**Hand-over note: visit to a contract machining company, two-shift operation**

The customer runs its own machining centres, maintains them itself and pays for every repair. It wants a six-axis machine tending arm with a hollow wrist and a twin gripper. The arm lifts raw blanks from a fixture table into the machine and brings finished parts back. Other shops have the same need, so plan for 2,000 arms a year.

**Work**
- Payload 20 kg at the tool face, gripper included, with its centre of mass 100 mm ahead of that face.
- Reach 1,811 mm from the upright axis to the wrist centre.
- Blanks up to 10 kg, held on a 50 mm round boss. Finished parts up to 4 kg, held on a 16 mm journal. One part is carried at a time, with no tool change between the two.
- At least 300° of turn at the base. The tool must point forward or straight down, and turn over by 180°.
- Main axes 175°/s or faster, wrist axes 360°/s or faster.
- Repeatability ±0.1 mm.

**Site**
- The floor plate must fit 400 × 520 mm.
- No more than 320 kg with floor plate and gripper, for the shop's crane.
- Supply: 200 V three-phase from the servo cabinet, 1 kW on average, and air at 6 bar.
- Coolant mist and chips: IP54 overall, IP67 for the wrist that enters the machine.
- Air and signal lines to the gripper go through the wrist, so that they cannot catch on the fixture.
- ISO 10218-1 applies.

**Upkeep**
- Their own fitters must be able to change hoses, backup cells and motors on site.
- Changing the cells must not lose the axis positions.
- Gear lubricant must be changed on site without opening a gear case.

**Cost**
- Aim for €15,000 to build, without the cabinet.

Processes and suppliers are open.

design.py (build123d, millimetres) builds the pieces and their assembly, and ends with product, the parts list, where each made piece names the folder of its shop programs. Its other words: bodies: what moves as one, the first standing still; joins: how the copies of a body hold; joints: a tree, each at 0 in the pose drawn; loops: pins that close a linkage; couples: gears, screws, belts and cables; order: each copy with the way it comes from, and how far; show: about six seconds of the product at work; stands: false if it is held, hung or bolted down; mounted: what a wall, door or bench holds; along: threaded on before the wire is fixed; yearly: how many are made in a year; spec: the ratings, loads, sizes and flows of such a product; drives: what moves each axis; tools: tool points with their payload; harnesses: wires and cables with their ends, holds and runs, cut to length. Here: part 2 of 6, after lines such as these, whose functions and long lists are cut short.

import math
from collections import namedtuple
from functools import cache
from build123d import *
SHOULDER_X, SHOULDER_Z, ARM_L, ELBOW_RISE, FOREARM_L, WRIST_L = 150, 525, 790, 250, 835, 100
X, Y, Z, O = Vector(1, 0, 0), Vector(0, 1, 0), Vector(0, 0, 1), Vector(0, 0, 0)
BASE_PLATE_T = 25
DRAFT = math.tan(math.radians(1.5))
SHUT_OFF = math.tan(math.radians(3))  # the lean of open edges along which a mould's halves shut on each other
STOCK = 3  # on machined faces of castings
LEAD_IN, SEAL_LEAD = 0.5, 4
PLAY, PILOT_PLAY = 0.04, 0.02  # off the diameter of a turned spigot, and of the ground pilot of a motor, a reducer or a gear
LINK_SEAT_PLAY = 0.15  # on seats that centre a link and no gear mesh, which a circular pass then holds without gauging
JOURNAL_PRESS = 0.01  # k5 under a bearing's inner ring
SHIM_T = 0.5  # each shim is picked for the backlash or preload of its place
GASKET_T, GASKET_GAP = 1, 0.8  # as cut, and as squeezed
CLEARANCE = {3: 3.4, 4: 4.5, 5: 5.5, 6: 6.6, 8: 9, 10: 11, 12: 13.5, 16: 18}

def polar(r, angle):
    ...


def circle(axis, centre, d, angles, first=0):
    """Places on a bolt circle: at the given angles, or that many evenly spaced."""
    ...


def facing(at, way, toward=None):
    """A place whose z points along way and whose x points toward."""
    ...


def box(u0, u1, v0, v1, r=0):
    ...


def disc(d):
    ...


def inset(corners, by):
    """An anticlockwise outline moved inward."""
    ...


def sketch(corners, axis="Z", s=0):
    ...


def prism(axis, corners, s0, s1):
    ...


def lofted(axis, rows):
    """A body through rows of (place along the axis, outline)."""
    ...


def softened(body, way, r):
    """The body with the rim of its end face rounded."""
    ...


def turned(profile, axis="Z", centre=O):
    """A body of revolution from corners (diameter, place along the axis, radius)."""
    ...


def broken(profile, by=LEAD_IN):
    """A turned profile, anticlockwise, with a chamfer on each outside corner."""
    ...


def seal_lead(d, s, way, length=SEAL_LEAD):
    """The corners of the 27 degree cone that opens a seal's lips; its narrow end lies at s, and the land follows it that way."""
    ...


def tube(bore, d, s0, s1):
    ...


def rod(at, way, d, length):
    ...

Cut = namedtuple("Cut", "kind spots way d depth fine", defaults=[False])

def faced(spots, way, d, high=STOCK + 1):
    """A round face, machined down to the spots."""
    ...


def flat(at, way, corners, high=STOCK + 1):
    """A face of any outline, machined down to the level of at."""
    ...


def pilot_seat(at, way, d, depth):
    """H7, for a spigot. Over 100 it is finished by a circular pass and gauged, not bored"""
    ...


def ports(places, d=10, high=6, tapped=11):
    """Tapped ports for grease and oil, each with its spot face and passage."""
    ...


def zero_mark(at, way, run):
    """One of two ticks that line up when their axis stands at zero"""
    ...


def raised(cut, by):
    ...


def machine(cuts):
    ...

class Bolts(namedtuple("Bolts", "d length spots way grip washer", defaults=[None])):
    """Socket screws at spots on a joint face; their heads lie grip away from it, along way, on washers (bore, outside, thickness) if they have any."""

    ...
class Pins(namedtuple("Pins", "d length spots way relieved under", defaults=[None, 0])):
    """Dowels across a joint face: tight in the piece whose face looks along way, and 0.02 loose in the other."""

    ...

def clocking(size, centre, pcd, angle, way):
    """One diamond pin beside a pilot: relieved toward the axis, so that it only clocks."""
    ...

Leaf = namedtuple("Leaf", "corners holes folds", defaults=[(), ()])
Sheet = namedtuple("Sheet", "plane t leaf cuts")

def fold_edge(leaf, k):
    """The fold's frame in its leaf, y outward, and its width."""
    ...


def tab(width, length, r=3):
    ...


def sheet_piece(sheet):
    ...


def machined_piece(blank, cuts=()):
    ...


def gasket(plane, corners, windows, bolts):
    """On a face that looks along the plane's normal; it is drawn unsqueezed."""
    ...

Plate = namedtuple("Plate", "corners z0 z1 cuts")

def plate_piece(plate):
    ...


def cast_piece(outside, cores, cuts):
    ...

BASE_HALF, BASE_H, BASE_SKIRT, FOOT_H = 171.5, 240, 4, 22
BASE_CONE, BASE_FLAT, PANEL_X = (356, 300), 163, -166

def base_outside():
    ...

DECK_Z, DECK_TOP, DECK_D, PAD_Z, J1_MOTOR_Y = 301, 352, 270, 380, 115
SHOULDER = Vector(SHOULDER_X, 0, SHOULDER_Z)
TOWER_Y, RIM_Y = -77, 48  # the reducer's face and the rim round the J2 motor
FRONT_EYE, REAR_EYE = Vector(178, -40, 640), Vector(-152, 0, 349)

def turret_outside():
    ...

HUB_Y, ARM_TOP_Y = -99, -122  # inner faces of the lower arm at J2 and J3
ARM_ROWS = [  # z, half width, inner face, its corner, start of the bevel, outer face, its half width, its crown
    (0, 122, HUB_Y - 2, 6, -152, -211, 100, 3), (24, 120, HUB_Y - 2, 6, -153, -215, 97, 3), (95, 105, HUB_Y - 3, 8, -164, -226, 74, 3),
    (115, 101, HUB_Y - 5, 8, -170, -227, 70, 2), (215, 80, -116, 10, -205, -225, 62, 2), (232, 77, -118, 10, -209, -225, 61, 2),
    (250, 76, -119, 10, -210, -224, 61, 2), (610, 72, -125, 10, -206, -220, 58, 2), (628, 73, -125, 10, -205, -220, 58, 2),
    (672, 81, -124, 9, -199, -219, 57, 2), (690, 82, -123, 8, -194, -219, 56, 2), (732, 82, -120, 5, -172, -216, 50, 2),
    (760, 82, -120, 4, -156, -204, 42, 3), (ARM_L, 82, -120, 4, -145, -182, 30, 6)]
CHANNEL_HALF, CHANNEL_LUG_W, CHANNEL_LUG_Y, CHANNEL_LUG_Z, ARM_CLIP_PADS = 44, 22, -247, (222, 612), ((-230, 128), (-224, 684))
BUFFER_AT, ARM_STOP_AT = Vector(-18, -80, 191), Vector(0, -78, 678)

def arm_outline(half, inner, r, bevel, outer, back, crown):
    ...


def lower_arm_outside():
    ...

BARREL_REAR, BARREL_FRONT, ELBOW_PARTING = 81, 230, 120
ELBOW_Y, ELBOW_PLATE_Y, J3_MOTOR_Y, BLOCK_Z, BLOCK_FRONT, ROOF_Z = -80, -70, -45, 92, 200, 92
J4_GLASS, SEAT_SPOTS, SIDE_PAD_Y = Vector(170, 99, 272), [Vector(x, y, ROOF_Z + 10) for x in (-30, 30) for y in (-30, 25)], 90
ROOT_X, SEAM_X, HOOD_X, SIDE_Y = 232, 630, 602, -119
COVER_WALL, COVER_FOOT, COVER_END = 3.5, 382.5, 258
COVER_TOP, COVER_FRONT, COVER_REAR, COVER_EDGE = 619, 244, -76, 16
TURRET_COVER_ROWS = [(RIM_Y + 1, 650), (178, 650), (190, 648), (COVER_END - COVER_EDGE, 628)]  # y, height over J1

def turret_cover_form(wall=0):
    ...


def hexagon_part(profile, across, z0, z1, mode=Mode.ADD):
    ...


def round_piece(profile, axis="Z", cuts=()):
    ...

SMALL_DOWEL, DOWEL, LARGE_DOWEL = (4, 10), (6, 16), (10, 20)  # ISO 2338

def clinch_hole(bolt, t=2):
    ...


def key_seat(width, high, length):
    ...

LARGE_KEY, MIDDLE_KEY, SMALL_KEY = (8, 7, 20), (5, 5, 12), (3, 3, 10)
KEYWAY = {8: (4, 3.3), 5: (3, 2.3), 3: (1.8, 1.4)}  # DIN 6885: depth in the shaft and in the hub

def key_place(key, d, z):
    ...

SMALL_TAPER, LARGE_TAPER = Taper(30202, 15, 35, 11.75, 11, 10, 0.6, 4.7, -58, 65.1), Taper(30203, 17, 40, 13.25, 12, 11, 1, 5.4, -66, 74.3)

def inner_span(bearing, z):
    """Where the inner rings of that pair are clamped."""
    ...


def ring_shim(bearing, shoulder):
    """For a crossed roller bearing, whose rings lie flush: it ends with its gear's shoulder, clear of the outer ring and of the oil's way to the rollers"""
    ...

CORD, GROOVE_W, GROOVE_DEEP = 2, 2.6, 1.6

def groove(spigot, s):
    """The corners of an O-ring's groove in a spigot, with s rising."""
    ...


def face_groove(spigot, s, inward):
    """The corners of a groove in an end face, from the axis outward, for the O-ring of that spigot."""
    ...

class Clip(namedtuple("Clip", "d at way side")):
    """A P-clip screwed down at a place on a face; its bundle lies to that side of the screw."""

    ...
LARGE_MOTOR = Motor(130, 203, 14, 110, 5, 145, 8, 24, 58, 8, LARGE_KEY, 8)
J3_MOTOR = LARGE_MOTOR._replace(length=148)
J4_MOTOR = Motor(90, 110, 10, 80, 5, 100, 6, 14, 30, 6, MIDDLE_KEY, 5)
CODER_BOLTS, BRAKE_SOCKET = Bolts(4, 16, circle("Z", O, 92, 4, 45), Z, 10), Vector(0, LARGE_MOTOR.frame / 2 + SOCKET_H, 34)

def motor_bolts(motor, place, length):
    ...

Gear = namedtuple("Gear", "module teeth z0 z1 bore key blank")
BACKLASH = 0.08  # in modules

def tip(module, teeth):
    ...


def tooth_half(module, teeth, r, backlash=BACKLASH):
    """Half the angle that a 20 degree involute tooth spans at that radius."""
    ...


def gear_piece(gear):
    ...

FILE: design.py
def pinion(motor, module, teeth, end, width, hub, washer):
    """On a motor's shaft, against its collar, with a recess for the end washer."""
    floor = -motor.shaft_l - 0.5
    blank = ((motor.shaft, floor), (washer + 1, floor), (washer + 1, end), (tip(module, teeth), end), (tip(module, teeth), end + width),
             (hub, end + width), (hub, -motor.collar), (motor.shaft, -motor.collar))
    return Gear(module, teeth, end, end + width, motor.shaft, motor.key, blank)


def centres(a, b):
    return a.module * (a.teeth + b.teeth) / 2


END_WASHER = {8: (8.4, 32, 3), 6: (6.4, 25, 4), 5: (5.3, 20, 3), 3: (3.2, 12, 1.5)}  # by screw: bore, outside, thickness


@cache
def make_end_washer(screw):
    bore, d, t = END_WASHER[screw]
    return round_piece(tube(bore, d, -t, 0))


def washer_place(motor):
    return Pos(0, 0, -motor.shaft_l - 0.5)


def end_bolt(screw, length):
    """In the frame of its washer."""
    return Bolts(screw, length, [O], -Z, END_WASHER[screw][2])


# ---------------------------------------------------------------- hypoid and mitre teeth

# A high-ratio hypoid set. In its own frame the ring's teeth face +z and end on z = 0, between two diameters. The pinion has one thread, which reaches
# depth into them; it comes from -x, with its axis at y = offset, and is left-handed if that is positive. span: the thread's ends along x.
Hypoid = namedtuple("Hypoid", "teeth inner outer offset head lead depth span")
THREAD_FLANK, TIP_CLEARANCE, FLANK_PLAY = math.tan(math.radians(25)), 0.25, 0.015


def pinion_height(hypoid):
    return hypoid.head / 2 - hypoid.depth


def thread_root(hypoid):
    return hypoid.head - 2 * (hypoid.depth + TIP_CLEARANCE)


def thread_half(hypoid, r):
    """Half the thread's thickness at that radius."""
    return hypoid.lead / 4 + ((hypoid.head - hypoid.depth) / 2 - r) * THREAD_FLANK


def thread_grooves(hypoid):
    """One turn after the other; the crest points at the ring at each whole lead from x = 0."""
    lead, root, top = hypoid.lead, thread_root(hypoid) / 2, hypoid.head / 2 + 0.3
    section = [(root, thread_half(hypoid, root)), (top, thread_half(hypoid, top)), (top, lead - thread_half(hypoid, top)), (root, lead - thread_half(hypoid, root))]
    turn = Solid.sweep(sketch(section, "Y"), Edge.make_helix(lead, lead, root, lefthand=hypoid.offset > 0), is_frenet=True)
    return [facing((k * lead, hypoid.offset, pinion_height(hypoid)), X, -Z) * turn for k in range(math.floor(hypoid.span[0] / lead), math.ceil(hypoid.span[1] / lead))]


def flank_point(hypoid, radius, z, side):
    """As the pair turns, the thread moves like a rack; a flank of the ring is the farthest that it reaches to one side."""
    below = min(pinion_height(hypoid) - z, hypoid.head / 2)
    chord, rolling, angles = math.sqrt((hypoid.head / 2) ** 2 - below ** 2), hypoid.teeth * hypoid.lead / math.tau, []
    for v in (chord * k / 20 for k in range(-20, 21)):
        y = abs(hypoid.offset) + v
        x = -math.sqrt(radius ** 2 - y ** 2)
        flank = side * (thread_half(hypoid, math.hypot(v, below)) + FLANK_PLAY) + hypoid.lead * math.atan2(v, below) / math.tau
        angles.append(side * math.degrees(math.atan2(y, x) + (x + flank) / rolling))
    return Vector(*polar(radius, side * max(angles) * math.copysign(1, hypoid.offset)), z)


def ring_gaps(hypoid):
    radii = [(hypoid.inner - 1 + (hypoid.outer - hypoid.inner + 2) * k / 5) / 2 for k in range(6)]
    levels = []
    for z in (-hypoid.depth - TIP_CLEARANCE, -hypoid.depth / 2, 0.1):
        out, back = ([flank_point(hypoid, r, z, side) for r in radii[::side]] for side in (1, -1))
        levels.append(Wire([Edge.make_spline(out), Edge.make_line(out[-1], back[0]), Edge.make_spline(back), Edge.make_line(back[-1], out[0])]))
    gap = Solid.make_loft(levels)
    return [Rot(0, 0, 360 * k / hypoid.teeth) * gap for k in range(hypoid.teeth)]


def cut_thread(hypoid, place):
    for turn in thread_grooves(hypoid):
        add(place * turn, mode=Mode.SUBTRACT)


def cut_ring_teeth(hypoid, place):
    add([place * gap for gap in ring_gaps(hypoid)], mode=Mode.SUBTRACT)


MITRE_MODULE, MITRE_TEETH, MITRE_TOE = 2, 40, 0.85  # the teeth's inner ends, as a share of the way from the apex
MITRE_R = MITRE_MODULE * MITRE_TEETH / 2


def mitre_corner(share, high):
    """Diameter, and distance from the apex along the axis, of a point so many modules over the pitch cone."""
    rise = high * MITRE_MODULE / math.sqrt(2)
    return 2 * share * (MITRE_R + rise), share * (MITRE_R - rise)


def cut_mitre_teeth(place):
    """Straight teeth, with the apex at the origin and the gear toward +z; a gap lies toward x."""
    back_cone = MITRE_TEETH * math.sqrt(2)

    def corner(share, high, side):
        (d, z), r = mitre_corner(share, high), MITRE_MODULE * (back_cone / 2 + high)
        return Vector(d / 2, side * share * r * math.radians(180 / back_cone - tooth_half(MITRE_MODULE, back_cone, r, BACKLASH / 4)), z)

    ends = []
    for share in (MITRE_TOE - 0.02, 1.02):
        rise, fall = ([corner(share, high, side) for high in (-1.25, 0, 1.2)[::side]] for side in (1, -1))
        ends.append(Wire([Edge.make_three_point_arc(*rise), Edge.make_line(rise[-1], fall[0]), Edge.make_three_point_arc(*fall), Edge.make_line(fall[-1], rise[0])]))
    gap = Solid.make_loft(ends, ruled=True)
    add([place * Rot(0, 0, 360 * k / MITRE_TEETH) * gap for k in range(MITRE_TEETH)], mode=Mode.SUBTRACT)


# ---------------------------------------------------------------- J1: base, hollow cycloidal reducer, centre gear, turret

PILOT_DEEP = 4
J1_CARRIER_Z, J1_CARRIER_D, J1_CASE_D, J1_SPIGOT, J1_PCD, J1_CARRIER_PCD = BASE_H - PILOT_DEEP, 188, 248, 204, 226, 140
BASE_ROOF_Z, PIPE_D, PIPE_SPIGOT, PIPE_TOP, PIPE_MOUTH = 208, 60, 70, 369, 64
ANCHORS = Bolts(16, 50, circle("Z", O, 300 * math.sqrt(2), 4, 45), Z, FOOT_H)  # the floor face: four M16 on a 300 square
J1_CARRIER_BOLTS = Bolts(12, 50, circle("Z", Z * J1_CARRIER_Z, J1_CARRIER_PCD, 9), -Z, J1_CARRIER_Z - BASE_ROOF_Z)
J1_CASE_BOLTS = Bolts(10, 65, circle("Z", Z * DECK_Z, J1_PCD, [135, 150, 165, 180, 195, 210, 225, 255, 275, 295]), Z, 47.6, (10.5, 18, 1.6))
J1_UNDER_BOLTS = Bolts(10, 60, circle("Z", Z * DECK_Z, J1_PCD, [-40, -15, 10, 35, 60, 118]), -Z, 44)  # under the tower and the motor
PIPE_BOLTS = Bolts(5, 16, circle("Z", Z * J1_CARRIER_Z, 81, 4), -Z, 6)
BASE_PINS = Pins(*LARGE_DOWEL, [Vector(112, 156) * side for side in (1, -1)], Z)
J1_CARRIER_PINS, J1_CASE_PINS = clocking(LARGE_DOWEL, Z * J1_CARRIER_Z, J1_CARRIER_PCD, 20, Z), clocking(LARGE_DOWEL, Z * DECK_Z, J1_PCD, 240, -Z)
(J1_GREASE_WAY,) = circle("Z", Z * J1_CARRIER_Z, J1_CARRIER_PCD, [260])  # old grease leaves under the reducer
BASE_PLUGS = [(Vector(J1_GREASE_WAY.X, -149, 222), -Y, 82)]
BASE_CLIP = Clip(8, (0, -154, 190), -Y, X)  # the fixed end of the tool lines' loop round J1
PANEL_T, SHELF_T, PANEL_WINDOW = 5, 3, box(-86, 86, 34, 192, 12)
PANEL_BOLTS = Bolts(8, 16, [Vector(PANEL_X, y, z) for y in (-96, 96) for z in (36, 202)], -X, PANEL_T + GASKET_GAP)
BASE_COVER_Z, BASE_COVER_D, BASE_COVER_T, WEEP_HOLES = 8, 317, 2, [(x, 0, 4) for x in (-135, 0, 135)]
BASE_COVER_BOLTS = Bolts(4, 10, circle("Z", Z * BASE_COVER_Z, 306, 8, 22.5), -Z, BASE_COVER_T + GASKET_GAP)
# Each earth lug lies on a serrated washer. The site's lead is screwed to the casting beside the panel; a strap joins the panel to a boss inside
LUG_T, EARTH_WASHER, SITE_EARTH_WASHER = 1, (5.3, 10, 0.6), (8.4, 15, 0.8)
PAD_HOLES = [Vector(PANEL_X, y, 50) for y in (-120, 120)]
SITE_EARTH_BOLT, BASE_EARTH_BOLT = Bolts(8, 12, PAD_HOLES[:1], -X, SITE_EARTH_WASHER[2] + LUG_T), Bolts(5, 8, [Vector(-140, -76, 44)], -X, EARTH_WASHER[2] + LUG_T)
# The head of a screw under the turret's front meets a block on the base's rear, 2 degrees beyond each end of J1's range.
J1_STOP_R, J1_STOP_T, J1_STOP_FOOT = 138, 22, 18
J1_DOG = Bolts(16, 30, [Vector(J1_STOP_R, 0, DECK_Z)], -Z, 0)
J1_STOP_BOLTS = Bolts(12, 35, [Vector(-J1_STOP_R, y, BASE_H) for y in (-31, 31)], Z, J1_STOP_FOOT)
J1_STOP_AT = facing((-J1_STOP_R, 0, BASE_H), X, Y)

BASE_PLATE = Sheet(Plane.XY.offset(-BASE_PLATE_T), BASE_PLATE_T, Leaf(box(-180, 180, -230, 230, 6), [(x, y, 20) for x in (-140, 140) for y in (-190, 190)]),
                   [ANCHORS.tapped(BASE_PLATE_T + 4), BASE_PINS.tight()._replace(depth=BASE_PLATE_T + 3)])
BASE_COVER = Sheet(Plane.XY.offset(BASE_COVER_BOLTS.heads()[0].Z), BASE_COVER_T, Leaf(disc(BASE_COVER_D), WEEP_HOLES), [BASE_COVER_BOLTS.clear()])
BASE_GASKET = gasket(Plane.XY.offset(BASE_COVER_Z - GASKET_GAP), disc(BASE_COVER_D), [(0, 0, 295)], BASE_COVER_BOLTS)
J1_STOP = Plate([(-42, 0, 1), (42, 0, 1), (42, J1_STOP_FOOT, 2), (15, J1_STOP_FOOT, 6.5), (7, 57, 2), (-7, 57, 2), (-15, J1_STOP_FOOT, 6.5), (-42, J1_STOP_FOOT, 2)], -J1_STOP_T / 2, J1_STOP_T / 2,
                [J1_STOP_BOLTS._replace(spots=[X * p.Y for p in J1_STOP_BOLTS.spots], way=Y).clear()])


def make_base_cover():
    return sheet_piece(BASE_COVER)


def make_base_gasket():
    return sheet_piece(BASE_GASKET)


def make_j1_stop():
    return plate_piece(J1_STOP)


def make_base_plate():
    """The site's anchors go through its four plain holes."""
    return sheet_piece(BASE_PLATE)


def base_cores():
    return [turned([(0, -20), (294, -20), (294, BASE_SKIRT), (270, BASE_ROOF_Z - 2, 16), (88, BASE_ROOF_Z - 2), (86, BASE_H + 20), (0, BASE_H + 20)]),
            prism("X", PANEL_WINDOW, PANEL_X - 20, -60) - prism("X", box(-100, -67, 20, 53, 6), BASE_EARTH_BOLT.spots[0].X - 2, -50)]


FOOT_CUTS = [*(flat(O, -Z, box(x - 60, x + 60, y - 60, y + 60, 12)) for x in (-120, 120) for y in (-120, 120)), BASE_PINS.loose(),
             faced([Z * BASE_COVER_Z], -Z, BASE_COVER_D + 1, BASE_COVER_Z), BASE_COVER_BOLTS.tapped(), ANCHORS.sunk(3)]
ROOF_CUTS = [faced([Z * BASE_ROOF_Z], -Z, 166, 3), faced([Z * BASE_H], Z, 334), pilot_seat(Z * BASE_H, Z, J1_CARRIER_D + LINK_SEAT_PLAY, PILOT_DEEP), Cut("bore", [Z * J1_CARRIER_Z], Z, 96, 29),
             J1_CARRIER_BOLTS.clear()._replace(spots=J1_CARRIER_BOLTS.spots, way=Z), J1_CARRIER_PINS.tight(), Cut("drill", [J1_GREASE_WAY], Z, 8, 15),
             J1_STOP_BOLTS.tapped(), zero_mark((0, -126, BASE_H), Z, Y * -22)]
PAD_TAPS = Cut("tap", PAD_HOLES, -X, 8, 12)
BASE_SIDE_CUTS = [flat(X * PANEL_X, -X, box(-150, 150, FOOT_H + 2, 240, 10), 3), PANEL_BOLTS.tapped(), PAD_TAPS, *ports(BASE_PLUGS, high=7),
                  flat(BASE_EARTH_BOLT.spots[0], -X, box(-7, 14, -7, 16, 6.5), 3), BASE_EARTH_BOLT.tapped(),
                  flat(BASE_CLIP.at, -Y, box(-40, 40, -12, 12, 8), 5), BASE_CLIP.bolts().tapped()]
BASE_HOLES = [ANCHORS.clear()]


def make_base():
    return cast_piece(base_outside(), base_cores(), FOOT_CUTS + ROOF_CUTS + BASE_SIDE_CUTS + BASE_HOLES)


def races(d, *places):
    """The two main bearings of a cycloidal reducer, as ridges on its carrier"""
    return [corner for s in places for corner in ((d, s - 5), (d + 10, s), (d, s + 5))]


J1_RACES, J1_SEAL_Z, PIPE_SEAL_Z = (254, 290), DECK_Z + 3, J1_CARRIER_Z + 5


def make_j1_reducer_case():
    profile = [(J1_CARRIER_D + 0.1, BASE_H + 3), (J1_CASE_D - 2, BASE_H + 3), (J1_CASE_D, BASE_H + 4), (J1_CASE_D, DECK_Z), (J1_SPIGOT - PILOT_PLAY, DECK_Z), *groove(J1_SPIGOT, J1_SEAL_Z),
               (J1_SPIGOT - PILOT_PLAY, DECK_Z + 6), (J1_SPIGOT - 2, DECK_Z + 7), (J1_CARRIER_D + 0.1, DECK_Z + 7), *races(J1_CARRIER_D + 0.1, *J1_RACES)[::-1]]
    return round_piece(profile, "Z", [J1_CASE_BOLTS.tapped(), J1_UNDER_BOLTS.clear(), J1_UNDER_BOLTS.sunk(15), J1_CASE_PINS.loose()])


def make_j1_reducer_carrier():
    d = J1_CARRIER_D - PILOT_PLAY
    profile = [(PIPE_SPIGOT, J1_CARRIER_Z + 1), (PIPE_SPIGOT + 1, J1_CARRIER_Z), (d - 1, J1_CARRIER_Z), (d, J1_CARRIER_Z + 0.5), *races(d, *J1_RACES), (d, 305), (91.1, 305), (91.1, 287), (PIPE_SPIGOT, 287)]
    return round_piece(profile, "Z", [J1_CARRIER_BOLTS.tapped(), PIPE_BOLTS.tapped(), J1_CARRIER_PINS.loose(), Cut("drill", [J1_GREASE_WAY], -Z, 8, 70)])


J1_WHEEL_Z, CENTRE_BEARING, CENTRE_BEARING_Z, PIPE_SEAL, LIP_SEAL_Z = 310, (80, 100, 10), 343, (PIPE_D, 80, 8), 364
J1_PINION = pinion(LARGE_MOTOR, 2, 26, -64, 22, 40, 32)
J1_CENTRE_WHEEL = Gear(2, 89, 7, 27, 81, LARGE_KEY, ((81, 0), (100, 0), (100, 7), (tip(2, 89), 7), (tip(2, 89), 27), (92, 27), (92, 33), (81, 33)))
J1_MOTOR_AT = Pos(0, J1_MOTOR_Y, PAD_Z)
J1_ROTOR_AT = J1_MOTOR_AT * Rot(0, 0, -90)
J1_WHEEL_AT = Pos(0, 0, J1_WHEEL_Z) * Rot(0, 0, 90 + 180 / J1_CENTRE_WHEEL.teeth)
J1_WHEEL_KEY = key_place(LARGE_KEY, J1_CENTRE_WHEEL.bore, 15)


def make_j1_reducer_input():
    step, seat, journal = CENTRE_BEARING_Z - J1_WHEEL_Z - 0.2, J1_CENTRE_WHEEL.bore - 0.02, CENTRE_BEARING[0] + JOURNAL_PRESS
    top = CENTRE_BEARING_Z + CENTRE_BEARING[2] - J1_WHEEL_Z
    with BuildPart() as sleeve:
        add(turned([(66, -22.9), (91, -22.9), (91, 0), (seat, 0), (seat, step), (journal, step), (journal, top - 0.5), (journal - 1, top), (66, top)]))
        add(J1_WHEEL_KEY * key_seat(*LARGE_KEY), mode=Mode.SUBTRACT)
    return sleeve.part


def make_j1_pinion():
    return gear_piece(J1_PINION)


def make_j1_centre_wheel():
    return gear_piece(J1_CENTRE_WHEEL)


# A turned piece: its axis, its profile, the grooves (spigot, place) for O-rings, what the mill adds,
# and the lands (diameter, from, to) of lip seals, which are induction-hardened and plunge-ground.
Round = namedtuple("Round", "axis profile grooves cuts lands", defaults=[(), (), ()])


def turned_piece(piece):
    with BuildPart() as part:
        add(turned(piece.profile, piece.axis))
        for spigot, s in piece.grooves:
            add(turned(tube(spigot - 2 * GROOVE_DEEP, spigot + 1, s - GROOVE_W / 2, s + GROOVE_W / 2), piece.axis), mode=Mode.SUBTRACT)
        if piece.cuts:
            machine(piece.cuts)
    return part.part


CABLE_PIPE = Round("Z", broken([(54, J1_CARRIER_Z - PIPE_BOLTS.grip), (92, J1_CARRIER_Z - PIPE_BOLTS.grip), (92, J1_CARRIER_Z), (PIPE_SPIGOT - PLAY, J1_CARRIER_Z),
                                (PIPE_SPIGOT - PLAY, J1_CARRIER_Z + 10), (PIPE_D, J1_CARRIER_Z + 10), *seal_lead(PIPE_D, PIPE_TOP, -1), (55, PIPE_TOP), (54, PIPE_TOP - 1)], 1),
                   [(PIPE_SPIGOT, PIPE_SEAL_Z)], [PIPE_BOLTS.clear()], [(PIPE_D, LIP_SEAL_Z - PIPE_SEAL[2], LIP_SEAL_Z)])
# A closed-cell plug shuts the turret's bore over the pipe and turns with it. It is slit to each hole at fitting, and squeezes both harnesses
PLUG_HOLES = {"Turret": (-2, 14, 16), "Arm": (-3, -12, 19)}
PIPE_PLUG = Sheet(Plane.XY.offset(PIPE_TOP + 1), 10, Leaf(disc(PIPE_MOUTH + 2), [*PLUG_HOLES.values()]), [])


def make_cable_pipe():
    return turned_piece(CABLE_PIPE)


def make_pipe_plug():
    return sheet_piece(PIPE_PLUG)


# ---------------------------------------------------------------- J2: the reducer's case sits in the turret, its carrier holds the lower arm

J2_CASE_D, J2_SPIGOT, J2_CARRIER_D, J2_CARRIER_Y, J2_BACK_Y, J2_MOTOR_Y, WEB_Y = 222, 186, 160, -120, -44, -10, -140
J2_PCD, J2_CARRIER_PCD, J2_WASHER = 204, 128, (13, 30, 6)  # the washers spread the screws' load on the aluminium
J2_MOTOR_AT = facing(SHOULDER + Y * J2_MOTOR_Y, Y, X)
J1_MOTOR_BOLTS, J2_MOTOR_BOLTS = motor_bolts(LARGE_MOTOR, J1_MOTOR_AT, 25), motor_bolts(LARGE_MOTOR, J2_MOTOR_AT, 25)
J2_CASE_BOLTS = Bolts(8, 35, circle("Y", SHOULDER + Y * TOWER_Y, J2_PCD, 16, 11.25), -Y, 20)
J2_CARRIER_BOLTS = Bolts(12, 45, circle("Y", Y * J2_CARRIER_Y, J2_CARRIER_PCD, 12, 15), -Y, J2_CARRIER_Y - WEB_Y + J2_WASHER[2], J2_WASHER)
J2_CASE_PINS, J2_CARRIER_PINS = clocking(DOWEL, SHOULDER + Y * TOWER_Y, J2_PCD, 270, -Y), clocking(LARGE_DOWEL, Y * J2_CARRIER_Y, J2_CARRIER_PCD, 90, Y)
J2_RACES, J2_SEAL_Y, J2_FACE_RING, J2_MARK_X = (-102, -56), TOWER_Y + 6, 80, -10
POST_T = 4
POST_BOLTS = Bolts(6, 12, [Vector(x, -47, PAD_Z) for x in (-56, -36)], Z, POST_T)
END_PLATE_BOLTS = Bolts(6, 12, [Vector(x, 33, PAD_Z) for x in (-58, -42)], Z, 2)
HOOD_Y, HOOD_REAR, HOOD_T = -55, -110, 1.5
HOOD_BOLTS = Bolts(6, 12, [Vector(x, HOOD_Y, 369) for x in (-22, 20)], -Y, HOOD_T)
HOOD_REAR_BOLTS = Bolts(6, 12, [Vector(HOOD_REAR - HOOD_T, y, 446) for y in (8, 28)], -X, HOOD_T)
POCKET_CLIP, DECK_CLIP = Clip(17, (104, -57, 376), Y, Z), Clip(22, (-44, -95, DECK_TOP - 2), Z, -X)
TURRET_PLUGS = [(Vector(0, 158, 328), Y, 18), (Vector(128, -27, 627), Z, 58)]  # place, way out, depth of the passage
COVER_SCREW_Y = RIM_Y + 13
COVER_INSIDE = COVER_WALL + (COVER_SCREW_Y - RIM_Y - 1) * DRAFT


def cover_bolt(at, out):
    """A screw square to a cover's drafted wall."""
    return Bolts(5, 10, [Vector(at)], (out + Y * DRAFT).normalized(), COVER_WALL)


TURRET_COVER_BOLTS = [cover_bolt((128, COVER_SCREW_Y, COVER_TOP - COVER_INSIDE), Z), cover_bolt((COVER_FRONT - COVER_INSIDE, COVER_SCREW_Y, 532), X),
                      cover_bolt((10, COVER_SCREW_Y, TURRET_COVER_ROWS[0][1] - COVER_INSIDE), Z)]


def turret_cores():
    side = LARGE_MOTOR.frame / 2 + 6
    return [turned([(0, 280), (182, 280), (180, 337, 4), (58, 337), (56, 400), (0, 400)]), turned([(0, 311), (54, 311, 4), (56, 400), (0, 400)], "Z", Y * J1_MOTOR_Y),
            turned([(0, -100), (178, -100), (178, J2_BACK_Y - 1, 4), (103, J2_BACK_Y - 1), (103, 0), (0, 0)], "Y", SHOULDER),
            prism("Y", box(SHOULDER_X - side, SHOULDER_X + side, SHOULDER_Z - side, SHOULDER_Z + side, 22), J2_MOTOR_Y + STOCK, 95),
            prism("Y", box(SHOULDER_X - 20, SHOULDER_X + 20, 430, SHOULDER_Z - side + 6), J2_MOTOR_Y + BRAKE_SOCKET.Z - 20, 95),  # for its brake's plug
            prism("Y", [(28, 385), (78, 385, 4), (78, 350, 8), (156, 350, 10), (200, 440, 10), (28, 440)], -32, 95),  # cable way under the J2 motor
            prism("Y", [(29, 386), (80, 386, 4), (80, 352, 8), (154, 352, 10), (184, 420, 10), (88, 420, 10), (62, 438, 8), (29, 438)], -55, -20)]


TURRET_CUTS = [
    flat(Z * DECK_Z, -Z, [(-140, -140, 60), (100, -140, 20), (165, -90, 20), (165, 90, 20), (50, 160, 20), (-140, 160, 90)]),
    pilot_seat(Z * DECK_Z, -Z, J1_SPIGOT, 8), Cut("bore", [Z * (DECK_Z + 8)], -Z, 190, 27), faced([Z * 340], -Z, 190, 4),
    Cut("seat", [Z * 340], -Z, CENTRE_BEARING[1], 13), Cut("bore", [Z * 353], -Z, 92, 2), J1_UNDER_BOLTS.tapped(), J1_CASE_PINS.tight(), J1_DOG.tapped(),
    Cut("seat", [Z * 355], -Z, PIPE_SEAL[1], LIP_SEAL_Z - 355), Cut("bore", [Z * LIP_SEAL_Z], -Z, PIPE_MOUTH, 22),
    flat(Z * PAD_Z, Z, box(-100, 110, 49.5, 200, 26), 6), flat(Z * PAD_Z, Z, box(-100, -22, -57.5, 76, 10.5)),
    pilot_seat(J1_MOTOR_AT.position, Z, LARGE_MOTOR.pilot, 6), Cut("bore", [J1_MOTOR_AT.position - Z * 6], Z, 62, 66),
    J1_MOTOR_BOLTS.tapped(), POST_BOLTS.tapped(), END_PLATE_BOLTS.tapped(),
    flat(DECK_CLIP.at, Z, box(-40, 14, -11, 11, 10.5), 3), DECK_CLIP.bolts().tapped(), *ports(TURRET_PLUGS, high=10),
    flat(Y * HOOD_Y, -Y, box(-80, 36, 359, 396, 10.5), 3), HOOD_BOLTS.tapped(), flat(POCKET_CLIP.at, Y, box(-9, 9, -9, 30, 6), 3), POCKET_CLIP.bolts().tapped(),
    *(cut for eye in (FRONT_EYE, REAR_EYE) for cut in (faced([eye], Z, 27, 3), Cut("tap", [eye], Z, 10, 20))), Cut("tap", [REAR_EYE + Vector(0, 27, 2)], Z, 8, 14),
    faced([SHOULDER + Y * TOWER_Y], -Y, J2_CASE_D + 6), pilot_seat(SHOULDER + Y * TOWER_Y, -Y, J2_SPIGOT, 30),
    faced([SHOULDER + Y * (J2_BACK_Y + 2)], -Y, J2_SPIGOT, 5), J2_CASE_BOLTS.tapped(), J2_CASE_PINS.tight(),
    pilot_seat(SHOULDER + Y * (J2_BACK_Y + 2), -Y, LARGE_MOTOR.pilot, 36),  # the motor's seat, in the same holding as the reducer's
    zero_mark((0, -DECK_D / 2, DECK_Z - 1), -Y, Z * 16), zero_mark((SHOULDER_X + J2_MARK_X, TOWER_Y - STOCK, 386), -Y, Z * 18),
    flat(J2_MOTOR_AT.position, Y, box(-68, 68, -68, 68, 20)), Cut("mouth", [J2_MOTOR_AT.position], Y, LARGE_MOTOR.pilot, 1), J2_MOTOR_BOLTS.tapped()]
TURRET_HOLES = [J1_CASE_BOLTS.clear(), *(bolt.tapped() for bolt in TURRET_COVER_BOLTS[:2])]
DECK_SPOT_FACES = J1_CASE_BOLTS.sunk(6)


def make_turret():
    return cast_piece(turret_outside(), turret_cores(), [*TURRET_CUTS, *TURRET_HOLES, DECK_SPOT_FACES])


def make_j2_reducer_case():
    flange, bore = TOWER_Y - J2_CASE_BOLTS.grip, J2_CARRIER_D + 0.1
    profile = [(bore, -114), (J2_SPIGOT, -114), (J2_SPIGOT, flange), (J2_CASE_D - 2, flange), (J2_CASE_D, flange + 1), (J2_CASE_D, TOWER_Y), (J2_SPIGOT - PILOT_PLAY, TOWER_Y),
               *groove(J2_SPIGOT, J2_SEAL_Y), (J2_SPIGOT - PILOT_PLAY, J2_BACK_Y - 1), (J2_SPIGOT - 2, J2_BACK_Y), (bore, J2_BACK_Y), *races(bore, *J2_RACES)[::-1]]
    return machined_piece(turned(profile, "Y", SHOULDER), [J2_CASE_BOLTS.clear(), J2_CASE_PINS.loose()])


def make_j2_reducer_carrier():
    d = J2_CARRIER_D - PILOT_PLAY
    profile = [(26.1, J2_CARRIER_Y), *face_groove(J2_FACE_RING, J2_CARRIER_Y, 1), (d - 1, J2_CARRIER_Y), (d, J2_CARRIER_Y + 0.5), *races(d, *J2_RACES), (d, J2_BACK_Y - 2), (44, J2_BACK_Y - 2), (44, -84), (26.1, -84)]
    return round_piece(profile, "Y", [J2_CARRIER_BOLTS.tapped(), J2_CARRIER_PINS.loose()])


DRAW_BOLT = Bolts(8, 55, [Z * -LARGE_MOTOR.shaft_l], -Z, 36)


@cache
def make_input_gear():
    """The reducer's sun gear, keyed and bolted to the motor's shaft."""
    shaft, collar, seat = LARGE_MOTOR.shaft, -LARGE_MOTOR.collar, DRAW_BOLT.heads()[0].Z
    with BuildPart() as gear:
        add(turned([(15, -103), (25, -103), (26, -102.5), (26, -70), (40, -66), (40, collar), (shaft, collar), (shaft, -60), (9, -60), (9, seat), (15, seat)]))
        add(prism("Z", box(0, shaft / 2 + KEYWAY[8][1], -4, 4), -50, 0), mode=Mode.SUBTRACT)
    return gear.part


@cache
def make_eye_bolt():
    with BuildPart() as bolt:  # DIN 580 M10
        add(turned([(0, -17), (8.2, -17), (10, -16), (10, 0), (25, 0), (25, 3.6), (6, 8), (0, 8)]))
        with Locations(Location((0, 0, 23), (90, 0, 0))):
            Torus(17.5, 5)
    return bolt.part


def open_foot():
    """The cover's lower edge rises toward its closed end"""
    near, far = RIM_Y - 9, 280
    return prism("X", [(near, 320), (far, 320), (far, COVER_FOOT + (far - near) * SHUT_OFF), (near, COVER_FOOT)], -100, 270)


TURRET_COVER_CUTS = [bolt.clear() for bolt in TURRET_COVER_BOLTS]


def make_turret_cover():
    return cast_piece(turret_cover_form(), [turret_cover_form(COVER_WALL), open_foot()], TURRET_COVER_CUTS)


DRAFT_ANGLE = math.degrees(math.atan(DRAFT))


def under_wall(wall, t):
    """Where a fold of sheet t starts, so that its tab lies on the inside of a cover's wall."""
    return wall - COVER_WALL - 2 * t


END_PLATE_TOP = under_wall(TURRET_COVER_ROWS[0][1], 2) - DRAFT
TURRET_END_PLATE = Sheet(Plane.XZ.offset(-RIM_Y), 2, Leaf(
    [(-68, PAD_Z + 4), (-32, PAD_Z + 4), (-32, 394, 2), (40, 394, 4), (52, 450, 4), (53, 605.5, 68), (106, 620, 1), (80, 645, 12), (53, 646, 1), (53, 639, 1),
     (50, 639, 1), (50, END_PLATE_TOP), (-46, END_PLATE_TOP), (-46, 639, 1), (-49, 639, 1), (-49, 647, 1), (-74, 647, 23), (-74, 400), (-68, 394)],
    folds=[(0, 90, Leaf(tab(36, 19))), (11, -90 - DRAFT_ANGLE, Leaf(tab(96, 20)))]), [END_PLATE_BOLTS.clear(), clinch_hole(TURRET_COVER_BOLTS[2])])


def make_turret_end_plate():
    return sheet_piece(TURRET_END_PLATE)


POST_Y, POST_REAR = -32, HOOD_REAR - HOOD_T + 2 * POST_T
POST_CLIPS = [Clip(22, (-16, POST_Y, 480), Y, X), Clip(22, (-68, POST_Y, 470), Y, -X)]
CABLE_POST = Sheet(Plane.XZ.offset(-POST_Y), POST_T, Leaf(
    [(-66, PAD_Z + 2 * POST_T), (-26, PAD_Z + 2 * POST_T), (-26, 430, 20), (14, 466, 6), (14, 492, 6), (-98, 492, 6), (-98, 458), (POST_REAR, 458), (POST_REAR, 434), (-66, 434, 10)],
    folds=[(0, 90, Leaf(tab(40, 14.5))), (7, -90, Leaf(tab(24, 66)))]), [POST_BOLTS.clear(), *(clinch_hole(bolts, POST_T) for bolts in (*map(Clip.bolts, POST_CLIPS), HOOD_REAR_BOLTS))])


def make_cable_post():
    return sheet_piece(CABLE_POST)


def lips(corners, edges, length, angle, t):
    """A leaf with a lip folded from each of these edges."""
    return Leaf(corners, folds=[(k, angle, Leaf(tab(fold_edge(Leaf(corners), k)[1], length, t))) for k in edges])


HOOD_SIDE = [(-60, 361, 4), (32, 361, 4), (32, 556), (-62, 556), (-65, 554), (-108, 505), (HOOD_REAR, 502), (HOOD_REAR, 432), (-60, 432, 14)]


def hood_wall(k, before, after, length=96):
    """The fold on an edge of the hood's side; beyond the bend the wall widens at both ends, to close the seams."""
    width = fold_edge(Leaf(HOOD_SIDE), k)[1]
    return k, -90, Leaf([(0, 0), (width, 0), (width, 1.5, 0.5), (width + before, 1.5), (width + before, length, 1), (-after, length, 1), (-after, 1.5), (0, 1.5, 0.5)])


CABLE_HOOD = Sheet(Plane.XZ.offset(-HOOD_Y), HOOD_T, Leaf(HOOD_SIDE, folds=[hood_wall(2, 2, 2.4), hood_wall(4, 2, 2), hood_wall(6, 2, 46)]),
    [HOOD_BOLTS.clear(), HOOD_REAR_BOLTS.clear()])


def make_cable_hood():
    return sheet_piece(CABLE_HOOD)


# ---------------------------------------------------------------- lower arm and J3: the reducer's case sits in the arm, its carrier holds the elbow

J3_CASE_D, J3_SPIGOT, J3_CARRIER_D, J3_CARRIER_Y, J3_BACK_Y = 159, 132, 112, ELBOW_Y + PILOT_DEEP, -140
J3_RACES, J3_SEAL_Y, J3_PCD, J3_CARRIER_PCD, J3_MARK_Z = (-128, -94), ARM_TOP_Y - 6, 145, 80, -4

# The heads of the carrier's screws lie in the grease, on sealing washers; their holes come out between two O-rings
J3_FACE_RING, J3_OUTER_RING = 58, 106
J3_CASE_BOLTS = Bolts(6, 35, circle("Y", (0, ARM_TOP_Y, ARM_L), J3_PCD, 16, 11.25), Y, 23)
J3_CARRIER_BOLTS = Bolts(10, 35, circle("Y", Y * J3_CARRIER_Y, J3_CARRIER_PCD, 9, 90), Y, 15, (10.5, 20, 2))
J3_CASE_PINS, J3_CARRIER_PINS = clocking(DOWEL, (0, ARM_TOP_Y, ARM_L), J3_PCD, 270, Y), clocking(DOWEL, Y * J3_CARRIER_Y, J3_CARRIER_PCD + 12, 110, -Y)
J3_MOTOR_AT = facing(Y * J3_MOTOR_Y, Y, X)
J3_MOTOR_BOLTS = motor_bolts(J3_MOTOR, J3_MOTOR_AT, 30)
BUFFER_BOLT = Bolts(10, 20, [BUFFER_AT], Y, 4)
CHANNEL_BOLTS = [Bolts(5, 10, [Vector(side * CHANNEL_HALF, -239, z) for z in CHANNEL_LUG_Z], X * side, 1.5) for side in (1, -1)]
ARM_CLIPS, ARM_HOSE_CLIPS = ([Clip(d, (x, y, z), -Y, -X) for y, z in ARM_CLIP_PADS] for d, x in ((22, 21), (8, -21)))
ARM_PLUGS = [(Vector(0, -185, ARM_L), -Y, 26)]
ARM_WALL, ARM_WINDOW_Z, HUB_FLOOR_Y = 11, 590, WEB_Y + 5
HUB_PORT = Y * (HUB_FLOOR_Y + 2)  # the J2 grease outlet, on a spot face
# The casting is screwed down for milling in three pockets round the J2 seat, twice under the channel, and through both grease ports
HUB_POCKETS, ARM_FIXTURE_HOLES = circle("Y", Y * (J2_CARRIER_Y - 6), 142, [0, 180, 270]), Cut("drill", [Vector(x, -226, ARM_WINDOW_Z) for x in (-9, 9)], -Y, 6.8, 20)
HUB_FIXTURE_HOLES = ARM_FIXTURE_HOLES._replace(spots=HUB_POCKETS, way=Y)


def lower_arm_cores():
    rows = [(50, 96, -144, 12, -168, -214, 76, 3), (128, 98, -122, 12, -175, -226, 69, 2), *(row for row in ARM_ROWS if 200 < row[0] < 700), (736, 78, -149, 5, -175, -214, 49, 2)]
    return [lofted("Z", [(z, inset(arm_outline(half, inner, 14, *rest), ARM_WALL)) for z, half, inner, _, *rest in rows]),
            turned([(0, -250), (178, -250), (166, WEB_Y - STOCK, 5), (60, WEB_Y - STOCK), (40, HUB_FLOOR_Y), (0, HUB_FLOOR_Y)], "Y"),
            turned([(0, J2_CARRIER_Y - 5), (40, J2_CARRIER_Y - 5), (60, J2_CARRIER_Y + 7), (J2_CASE_D + 5, J2_CARRIER_Y + 7, 4), (J2_CASE_D + 7, -80), (0, -80)], "Y"),
            turned([(0, -168), (50, -168, 20), (J3_SPIGOT - 8, J3_BACK_Y, 10), (J3_SPIGOT - 6, -100), (0, -100)], "Y", Z * ARM_L),
            *(rod((0, -250, z), Y, 56, 50) for z in (330, 520)), rod((0, -150, ARM_WINDOW_Z), Y, 40, 50), *(rod(p, Y, 14, 20) for p in HUB_POCKETS)]


LOWER_ARM_CUTS = [
    faced([Y * (J2_CARRIER_Y + PILOT_DEEP)], Y, J2_SPIGOT + 10), pilot_seat(Y * (J2_CARRIER_Y + PILOT_DEEP), Y, J2_CARRIER_D + LINK_SEAT_PLAY, PILOT_DEEP),
    faced([(0, ARM_TOP_Y, ARM_L)], Y, J3_CASE_D + 9), pilot_seat(Vector(0, ARM_TOP_Y, ARM_L), Y, J3_SPIGOT + LINK_SEAT_PLAY, 20),
    J2_CARRIER_PINS.tight(), J3_CASE_PINS.tight(),  # in the same holding as their seats
    faced([BUFFER_AT], Y, 76, 7), BUFFER_BOLT.tapped(), zero_mark((J2_MARK_X, HUB_Y - 2, -112), Y, Z * -11), zero_mark((-76, ARM_TOP_Y, ARM_L + J3_MARK_Z), Y, X * -9),
    faced([Y * WEB_Y], -Y, J2_CARRIER_PCD + J2_WASHER[1] + 2), J2_CARRIER_BOLTS.clear()._replace(spots=J2_CARRIER_BOLTS.spots, way=Y), *ports(ARM_PLUGS, high=10),
    *(flat((0, y, z), -Y, box(-40, 40, -16, 16, 8), 3) for y, z in ARM_CLIP_PADS), *(clip.bolts().tapped() for clip in (*ARM_CLIPS, *ARM_HOSE_CLIPS))]
LOWER_ARM_HOLES = [J3_CASE_BOLTS.tapped(), *(bolts.tapped() for bolts in CHANNEL_BOLTS), Cut("tap", [HUB_PORT], -Y, 10, 12, True)]
HUB_SPOT_FACE = faced([HUB_PORT], -Y, 36, 3)


def make_lower_arm():
    return cast_piece(lower_arm_outside(), lower_arm_cores(), [*LOWER_ARM_CUTS, HUB_SPOT_FACE, *LOWER_ARM_HOLES, ARM_FIXTURE_HOLES, HUB_FIXTURE_HOLES])


def make_buffer():
    return round_piece([(11, 0), (52, 0), (52, 16, 2), (22, 16, 1), (20, BUFFER_BOLT.grip), (11, BUFFER_BOLT.grip)])


CHANNEL_Z, CHANNEL_ENDS, CHANNEL_Y, CHANNEL_WEB = (176, 648), (120, 692), -258.5, CHANNEL_HALF - 1.5  # its web runs on over both clamps
CHANNEL_SIDE = [(CHANNEL_WEB - 4, CHANNEL_ENDS[0], 8), (CHANNEL_WEB - 4, CHANNEL_Z[0], 1), *((CHANNEL_WEB, z) for z in CHANNEL_Z), (CHANNEL_WEB - 4, CHANNEL_Z[1], 1), (CHANNEL_WEB - 4, CHANNEL_ENDS[1], 8)]
ARM_CHANNEL = Sheet(Plane.XZ.offset(-CHANNEL_Y), 1.5, lips([*CHANNEL_SIDE, *((-u, *rest) for u, *rest in reversed(CHANNEL_SIDE))], (2, 8), 27, -90, 3), [bolts.clear() for bolts in CHANNEL_BOLTS])


def make_arm_channel():
    return sheet_piece(ARM_CHANNEL)


def make_j3_reducer_case():
    flange, bore = ARM_TOP_Y + J3_CASE_BOLTS.grip, J3_CARRIER_D + 0.1
    profile = [(bore, J3_BACK_Y), (J3_SPIGOT - 2, J3_BACK_Y), (J3_SPIGOT - PILOT_PLAY, J3_BACK_Y + 1), *groove(J3_SPIGOT, J3_SEAL_Y), (J3_SPIGOT - PILOT_PLAY, ARM_TOP_Y), (J3_CASE_D, ARM_TOP_Y),
               (J3_CASE_D, flange - 1), (J3_CASE_D - 2, flange), (J3_SPIGOT, flange), (J3_SPIGOT, ELBOW_Y - 2), (bore, ELBOW_Y - 2), *races(bore, *J3_RACES)[::-1]]
    return machined_piece(turned(profile, "Y", Z * ARM_L), [J3_CASE_BOLTS.clear(), J3_CASE_PINS.loose()])


def make_j3_reducer_carrier():
    d = J3_CARRIER_D - PILOT_PLAY
    profile = [(26.1, J3_BACK_Y + 1), (d, J3_BACK_Y + 1), *races(d, *J3_RACES), (d, J3_CARRIER_Y - 0.5), (d - 1, J3_CARRIER_Y),
               *face_groove(J3_OUTER_RING, J3_CARRIER_Y, -1)[::-1], *face_groove(J3_FACE_RING, J3_CARRIER_Y, -1)[::-1], (44, J3_CARRIER_Y), (44, -118), (26.1, -118)]
    return round_piece(profile, "Y", [J3_CARRIER_BOLTS.tapped(), J3_CARRIER_PINS.loose()])


# ---------------------------------------------------------------- the base's panel; its own x runs to the robot's right, y up, z outward

PANEL_AT = facing(X * (PANEL_X - PANEL_BOLTS.grip), -X, -Y)
CONNECTOR_AT, BATTERY_AT, AIR_AT, CAMERA_AT = Vector(0, 164, 0), Vector(-46, 76, 0), Vector(26, 104, 0), Vector(62, 104, 0)
CONNECTOR_BOLTS = Bolts(4, 10, [CONNECTOR_AT + Vector(u, v) for u in (-65, 65) for v in (-16, 16)], Z, 4)  # size 24 B heavy-duty housing
BATTERY_BOLTS = Bolts(4, 10, [BATTERY_AT + Vector(u, v) for u in (-34, 34) for v in (-33, 33)], Z, 3)
BATTERY_LID_BOLTS = Bolts(4, 8, [BATTERY_AT + Vector(u, 0, 8) for u in (-34, 34)], Z, 3)
EARTH_BOLTS = [BASE_EARTH_BOLT._replace(spots=[Vector(u, v, -PANEL_T)], way=-Z) for u, v in ((76, 62), (-72, 130))]  # for the strap and for the harness
SHELF_BOLTS = Bolts(5, 8, [Vector(u, 122, -PANEL_T) for u in (-2, 44)], -Z, SHELF_T)
BOARD_AT, BOARD_SIZE, BOARD_CORNER, BOARD_T, STANDOFF_H = Vector(34, 62, 0), (60, 44), 2, 1.6, 12
BOARD_HOLES = [(u, v) for u in (-25, 25) for v in (-17, 17)]
STANDOFF_BOLTS = Bolts(3, 10, [BOARD_AT + Vector(u, v, -PANEL_T) for u, v in BOARD_HOLES], Z, PANEL_T)
BOARD_BOLTS = Bolts(3, 6, [p - Z * STANDOFF_H for p in STANDOFF_BOLTS.spots], -Z, BOARD_T)
CELL_D, CELL_L, CELL_PLACES = 26.2, 50, [(u, v) for u in (-13.6, 13.6) for v in (-13.6, 13.6)]  # IEC LR14


def shifted(corners, at):
    return [(u + at.X, v + at.Y, *r) for u, v, *r in corners]


CONNECTOR_PANEL = Sheet(Plane.XY.offset(-PANEL_T), PANEL_T, Leaf(box(-106, 106, 26, 212, 8), [
    shifted(box(-56, 56, -17.5, 17.5, 2), CONNECTOR_AT), shifted(box(-29.5, 29.5, -29.5, 29.5, 15), BATTERY_AT), (AIR_AT.X, AIR_AT.Y, 14.4), (CAMERA_AT.X, CAMERA_AT.Y, 14.4)]),
    [Cut("drill", [(PANEL_AT.inverse() * Pos(p)).position for p in PANEL_BOLTS.heads()], Z, CLEARANCE[8], PANEL_T + 1), STANDOFF_BOLTS.clear(),
     *(bolts.tapped(PANEL_T + 2) for bolts in (CONNECTOR_BOLTS, BATTERY_BOLTS, SHELF_BOLTS, *EARTH_BOLTS))])


PANEL_GASKET = gasket(Plane.YZ.offset(PANEL_X - GASKET_GAP), CONNECTOR_PANEL.leaf.corners, [PANEL_WINDOW], PANEL_BOLTS)


def make_panel_gasket():
    return sheet_piece(PANEL_GASKET)


def make_connector_panel():
    return sheet_piece(CONNECTOR_PANEL)


INSERT_U, INSERT_BACK = (-40, -14, 14, 40), -14


def make_base_connector():
    with BuildPart() as housing:
        add(prism("Z", box(-70, 70, -21.5, 21.5, 5), 0, CONNECTOR_BOLTS.grip))
        add(prism("Z", box(-60, 60, -21, 21, 4), CONNECTOR_BOLTS.grip, 29))
        add(prism("Z", box(-56, 56, -17, 17, 2), 14, 30), mode=Mode.SUBTRACT)
        add([prism("Z", box(u - 12, u + 12, -15, 15, 2), INSERT_BACK, 26) for u in INSERT_U])
        for side in (-1, 1):  # locking levers
            add(rod((side * 42, -26, 14), Y, 8, 52))
            for v in (-25, 23):
                add(prism("Y", [(side * 34, 8, 4), (side * 48, 8, 4), (side * 60, 38, 3), (side * 50, 42, 3)], v, v + 2))
            add(rod((side * 53.5, -25, 36), Y, 7, 50))
        machine([raised(CONNECTOR_BOLTS.clear(), -CONNECTOR_AT)])
    return housing.part


def make_battery_box():
    with BuildPart() as case:
        add(prism("Z", box(-39, 39, -38, 38, 4), 0, BATTERY_BOLTS.grip))
        add(prism("Z", [(39, -22), (39, 22), (24, 34), (-24, 34), (-39, 22), (-39, -22), (-24, -34), (24, -34)], BATTERY_BOLTS.grip, 8))
        add(prism("Z", box(-29, 29, -29, 29, 15), 6 - CELL_L, 0))
        add([rod((u, v, 8 - CELL_L), Z, CELL_D + 0.3, CELL_L) for u, v in CELL_PLACES], mode=Mode.SUBTRACT)
        machine([raised(cut, -BATTERY_AT) for cut in (BATTERY_BOLTS.clear(), BATTERY_LID_BOLTS.tapped())])
    return case.part


def make_battery_lid():
    with BuildPart() as lid:
        add(softened(prism("Z", [(39, -22, 2), (39, 22, 2), (24, 34, 2), (-24, 34, 2), (-39, 22, 2), (-39, -22, 2), (-24, -34, 2), (24, -34, 2)], 8, 14), Z, 1.5))
        with PolarLocations(0, 2):  # a notch for each screw
            add(prism("Z", [(26, 0, 5), (40, -17), (40, 17)], BATTERY_LID_BOLTS.heads()[0].Z, 15), mode=Mode.SUBTRACT)
        machine([raised(BATTERY_LID_BOLTS.clear(), -BATTERY_AT)])
    return lid.part


def make_cell():
    return round_piece([(0, 0), (CELL_D, 0, 1), (CELL_D, CELL_L - 1.5, 1), (7, CELL_L - 1.5), (7, CELL_L), (0, CELL_L)])


def bulkhead(bore, outside, inside):
    """A fitting with an M14 x 1 neck through a panel."""
    return hexagon_part([(bore, -inside), (14, -inside), (14, 0), (15, 0), (15, outside), (bore, outside)], 17, 0, 6) - rod(Z * -inside, Z, bore, 40)


@cache
def make_air_port():
    return machined_piece(bulkhead(6, 16, 14))


@cache
def make_signal_socket():
    return hexagon_part([(0, -12), (14, -12), (14, 0), (12, 0), (12, 14), (9, 14), (9, 7), (0, 7)], 17, 0, 4)


@cache
def make_panel_nut():
    return machined_piece(hexagon_part(tube(0, 16, -3, 0), 17, -3, 0), [Cut("bore", [O], Z, 14, 3)])


SHELF_V = 146
SHELF_CLIPS = [Clip(17, (-6, SHELF_V, -92), Y, -X), Clip(22, (36, SHELF_V, -92), Y, -X)]
CABLE_SHELF = Sheet(Plane.XY.offset(-PANEL_T - SHELF_T), SHELF_T, Leaf(
    [(-12, 113, 4), (54, 113, 4), (54, SHELF_V - 6), (-36, SHELF_V - 6), (-36, 124, 4)], folds=[(2, -90, Leaf(tab(90, 93, 6)))]),
    [SHELF_BOLTS.clear(), *(clinch_hole(clip.bolts(), SHELF_T) for clip in SHELF_CLIPS)])


def make_cable_shelf():
    return sheet_piece(CABLE_SHELF)


def make_standoff():
    across = 5.5
    with BuildPart() as standoff:
        add(turned(broken(tube(0, 1.18 * across, 0, STANDOFF_H), 0.08 * across)))
        with BuildSketch():
            RegularPolygon(across / 2, 6, major_radius=False, rotation=30)
            Circle(STANDOFF_BOLTS.d / 2, mode=Mode.SUBTRACT)
        extrude(amount=STANDOFF_H, mode=Mode.INTERSECT)
    return standoff.part


def make_backup_board():
    """Shares the cells' 6 V among the pulse coders, each through its own resistor. The cells are changed with the cabinet switched on"""
    with BuildPart() as board:
        with BuildSketch():
            RectangleRounded(*BOARD_SIZE, BOARD_CORNER)
            with Locations(*BOARD_HOLES):
                Circle(1.6, mode=Mode.SUBTRACT)
        extrude(amount=BOARD_T)
    return board.part


# ---------------------------------------------------------------- elbow and J4: motor, spur pair, hypoid set, hollow spindle

RISE = Z * ELBOW_RISE
PASSAGE = 50  # the clear bore through J4 and J6
J4_BEARING, J4_BEARING_X, J4_CAP_D, J4_FRONT_SEAL, J4_REAR_SEAL, J4_REAR_SPIGOT = (80, 120, 16), 200, 146, (95, 110, 10), (56, 72, 8), 156
J4_CAP_X, J4_SEAL_X, J4_WEB_X, J4_COVER_X, FOREARM_SPIGOT, FOREARM_PILOT = J4_BEARING_X + J4_BEARING[2], ROOT_X - SEAL_LEAD, 172, 73, 90, 58
J4_PINION = pinion(J4_MOTOR, 1.5, 24, -32, 14, 26, 20)
J4_HYPOID, J4_NEEDLES, J4_NEEDLES_Z, J4_CONES = Hypoid(40, 104, 142, -30, 24.6, 5.4, 3.2, (-72, -38)), (25, 32, 20), 31, inner_span(LARGE_TAPER, 0)
J4_RING_SHOULDER = 91
J4_PAIR_SHIM, J4_RING_SHIM, J4_SHOULDER_Z = (28, LARGE_TAPER.d), ring_shim(J4_BEARING, J4_RING_SHOULDER), 2 * LARGE_TAPER.width + SHIM_T
J4_WHEEL = Gear(1.5, 48, -23, -11, 17, MIDDLE_KEY, ((17, -17), (26, -17), (26, -23), (tip(1.5, 48), -23), (tip(1.5, 48), -11), (25, -11), (25, J4_CONES[0]), (17, J4_CONES[0])))
J4_SHAFT, J4_PLATE_T, J4_MOTOR_ANGLE = Vector(148, J4_HYPOID.offset, 122), 12, 102
J4_TEETH_AT = facing(X * (J4_SHAFT.X + pinion_height(J4_HYPOID)), -X, Z)
J4_MOTOR_AT = facing((J4_SHAFT + Vector(polar(centres(J4_PINION, J4_WHEEL), J4_MOTOR_ANGLE))).project_to_plane(Plane.XY.offset(BLOCK_Z - J4_PLATE_T)), -Z, -X)
J4_ROTOR_AT = facing(J4_MOTOR_AT.position, -Z, Vector(polar(1, J4_MOTOR_ANGLE + 180)))
J4_SHAFT_AT = Pos(J4_SHAFT) * Rot(0, 0, J4_MOTOR_ANGLE + 180 / J4_WHEEL.teeth)
J4_WHEEL_KEY, J4_WASHER_AT = key_place(MIDDLE_KEY, J4_WHEEL.bore, -8), Pos(0, 0, -17)
J4_MOTOR_BOLTS = motor_bolts(J4_MOTOR, J4_MOTOR_AT, 20)
J4_PLATE_BOLTS = Bolts(6, 20, [Vector(x, y, BLOCK_Z) for x, y in ((109, -63), (98, 79), (191, -69), (191, 79))], -Z, 6)
J4_PLATE_PINS = Pins(*DOWEL, [Vector(96, -2, BLOCK_Z), Vector(190, 58, BLOCK_Z)], -Z)
J4_RETAINER_BOLTS = Bolts(4, 16, circle("Z", O, 52, 6, 90), -Z, 6)
J4_CAP_BOLTS = Bolts(5, 16, circle("X", X * J4_CAP_X, 133, 8, 22.5), X, 8)
J4_COVER_BOLTS = Bolts(6, 20, circle("X", X * BARREL_REAR, 172, 8, 22.5), -X, BARREL_REAR - J4_COVER_X)
ROOT_STEP = 6  # the spindle enters the forearm in two steps, each with an O-ring, and the bolts pass between them
JOINT_X = ROOT_X + ROOT_STEP
ROOT_GROOVES = [(FOREARM_SPIGOT, JOINT_X - ROOT_STEP / 2), (FOREARM_PILOT, JOINT_X + ROOT_STEP / 2)]
FOREARM_BOLTS = Bolts(6, 80, circle("X", X * JOINT_X, 69, [22.5 * k for k in range(16) if k % 4]), -X, JOINT_X - J4_WEB_X)
ROOT_PINS = Pins(*SMALL_DOWEL, circle("X", X * JOINT_X, 78, [11.25]), X)
J4_RING_BOLTS = Bolts(6, 40, circle("X", X * J4_BEARING_X, 69, 4), -X, J4_BEARING_X - J4_WEB_X)
CONNECTOR_COVER_X, CONNECTOR_COVER_T = BLOCK_FRONT + 9, 4
CONNECTOR_COVER_BOLTS = Bolts(6, 12, [Vector(CONNECTOR_COVER_X, y, 108) for y in (40, 68)], X, CONNECTOR_COVER_T)
J3_END_PLATE_BOLTS = Bolts(5, 10, [Vector(x, J3_MOTOR_Y, -72) for x in (-18, 18)], Y, 2)
ELBOW_CLIP = Clip(22, (BLOCK_FRONT, -52, 124), X, Vector(0, *polar(1, -115)))
SIDE_PAD_HOLES, BEVEL_HOLES = [Vector(x, SIDE_PAD_Y, 117) for x in (79, 93)], circle("X", X * 206, 180, [45, -45])  # for the user's equipment
LEAD_CLIP = Clip(4, SIDE_PAD_HOLES[0], Y, -Z)
ELBOW_PLUGS = [(Vector(127, 0, ELBOW_RISE + 100), Z, 30), (Vector(131, 88, 101), Y, 42), (Vector(0, -57, -79), -Z, 58)]  # J4 filler, J4 drain, J3 outlet
ELBOW_GLASS = [(J4_GLASS, Y, 32)]


def spur_chamber(more):
    """Round the J4 wheel and pinion."""
    return inset([(J4_SHAFT.X - 41, J4_SHAFT.Y - 41, 40), (J4_SHAFT.X + 41, J4_SHAFT.Y - 41, 40), (J4_SHAFT.X + 41, 48, 40), (J4_SHAFT.X - 41, 48, 24)], -more)


def bevel_spot_face(p, half=5, run=25):
    """Open toward the outside, from where the end mill comes in."""
    out = Vector(p.Y, p.Z).normalized()
    return flat(p, X, [(*list(out * u + Z.cross(out) * v)[:2], r) for u, v, r in box(-half, run, -half, half, half)], BARREL_FRONT - p.X)


def elbow_housing_cores():
    return [turned([(0, 60), (150, 60), (150, 191, 5), (100, 191), (100, 250), (0, 250)], "X", RISE),
            prism("Z", [(102, -46, 6), (122, -46, 6), (122, -4, 6), (184, -4, 6), (184, 46, 6), (102, 46, 6)], 136, 215),  # oil sump in the neck
            prism("Z", spur_chamber(-STOCK), 70, J4_SHAFT.Z - STOCK)]


EQUIPMENT_TAPS = [raised(Cut("tap", BEVEL_HOLES, X, 6, 10), RISE), raised(Cut("tap", [Vector(x, y, 105) for x in (104, 150) for y in (-30, 30)], Z, 8, 12), RISE), Cut("tap", SIDE_PAD_HOLES, Y, 6, 10)]
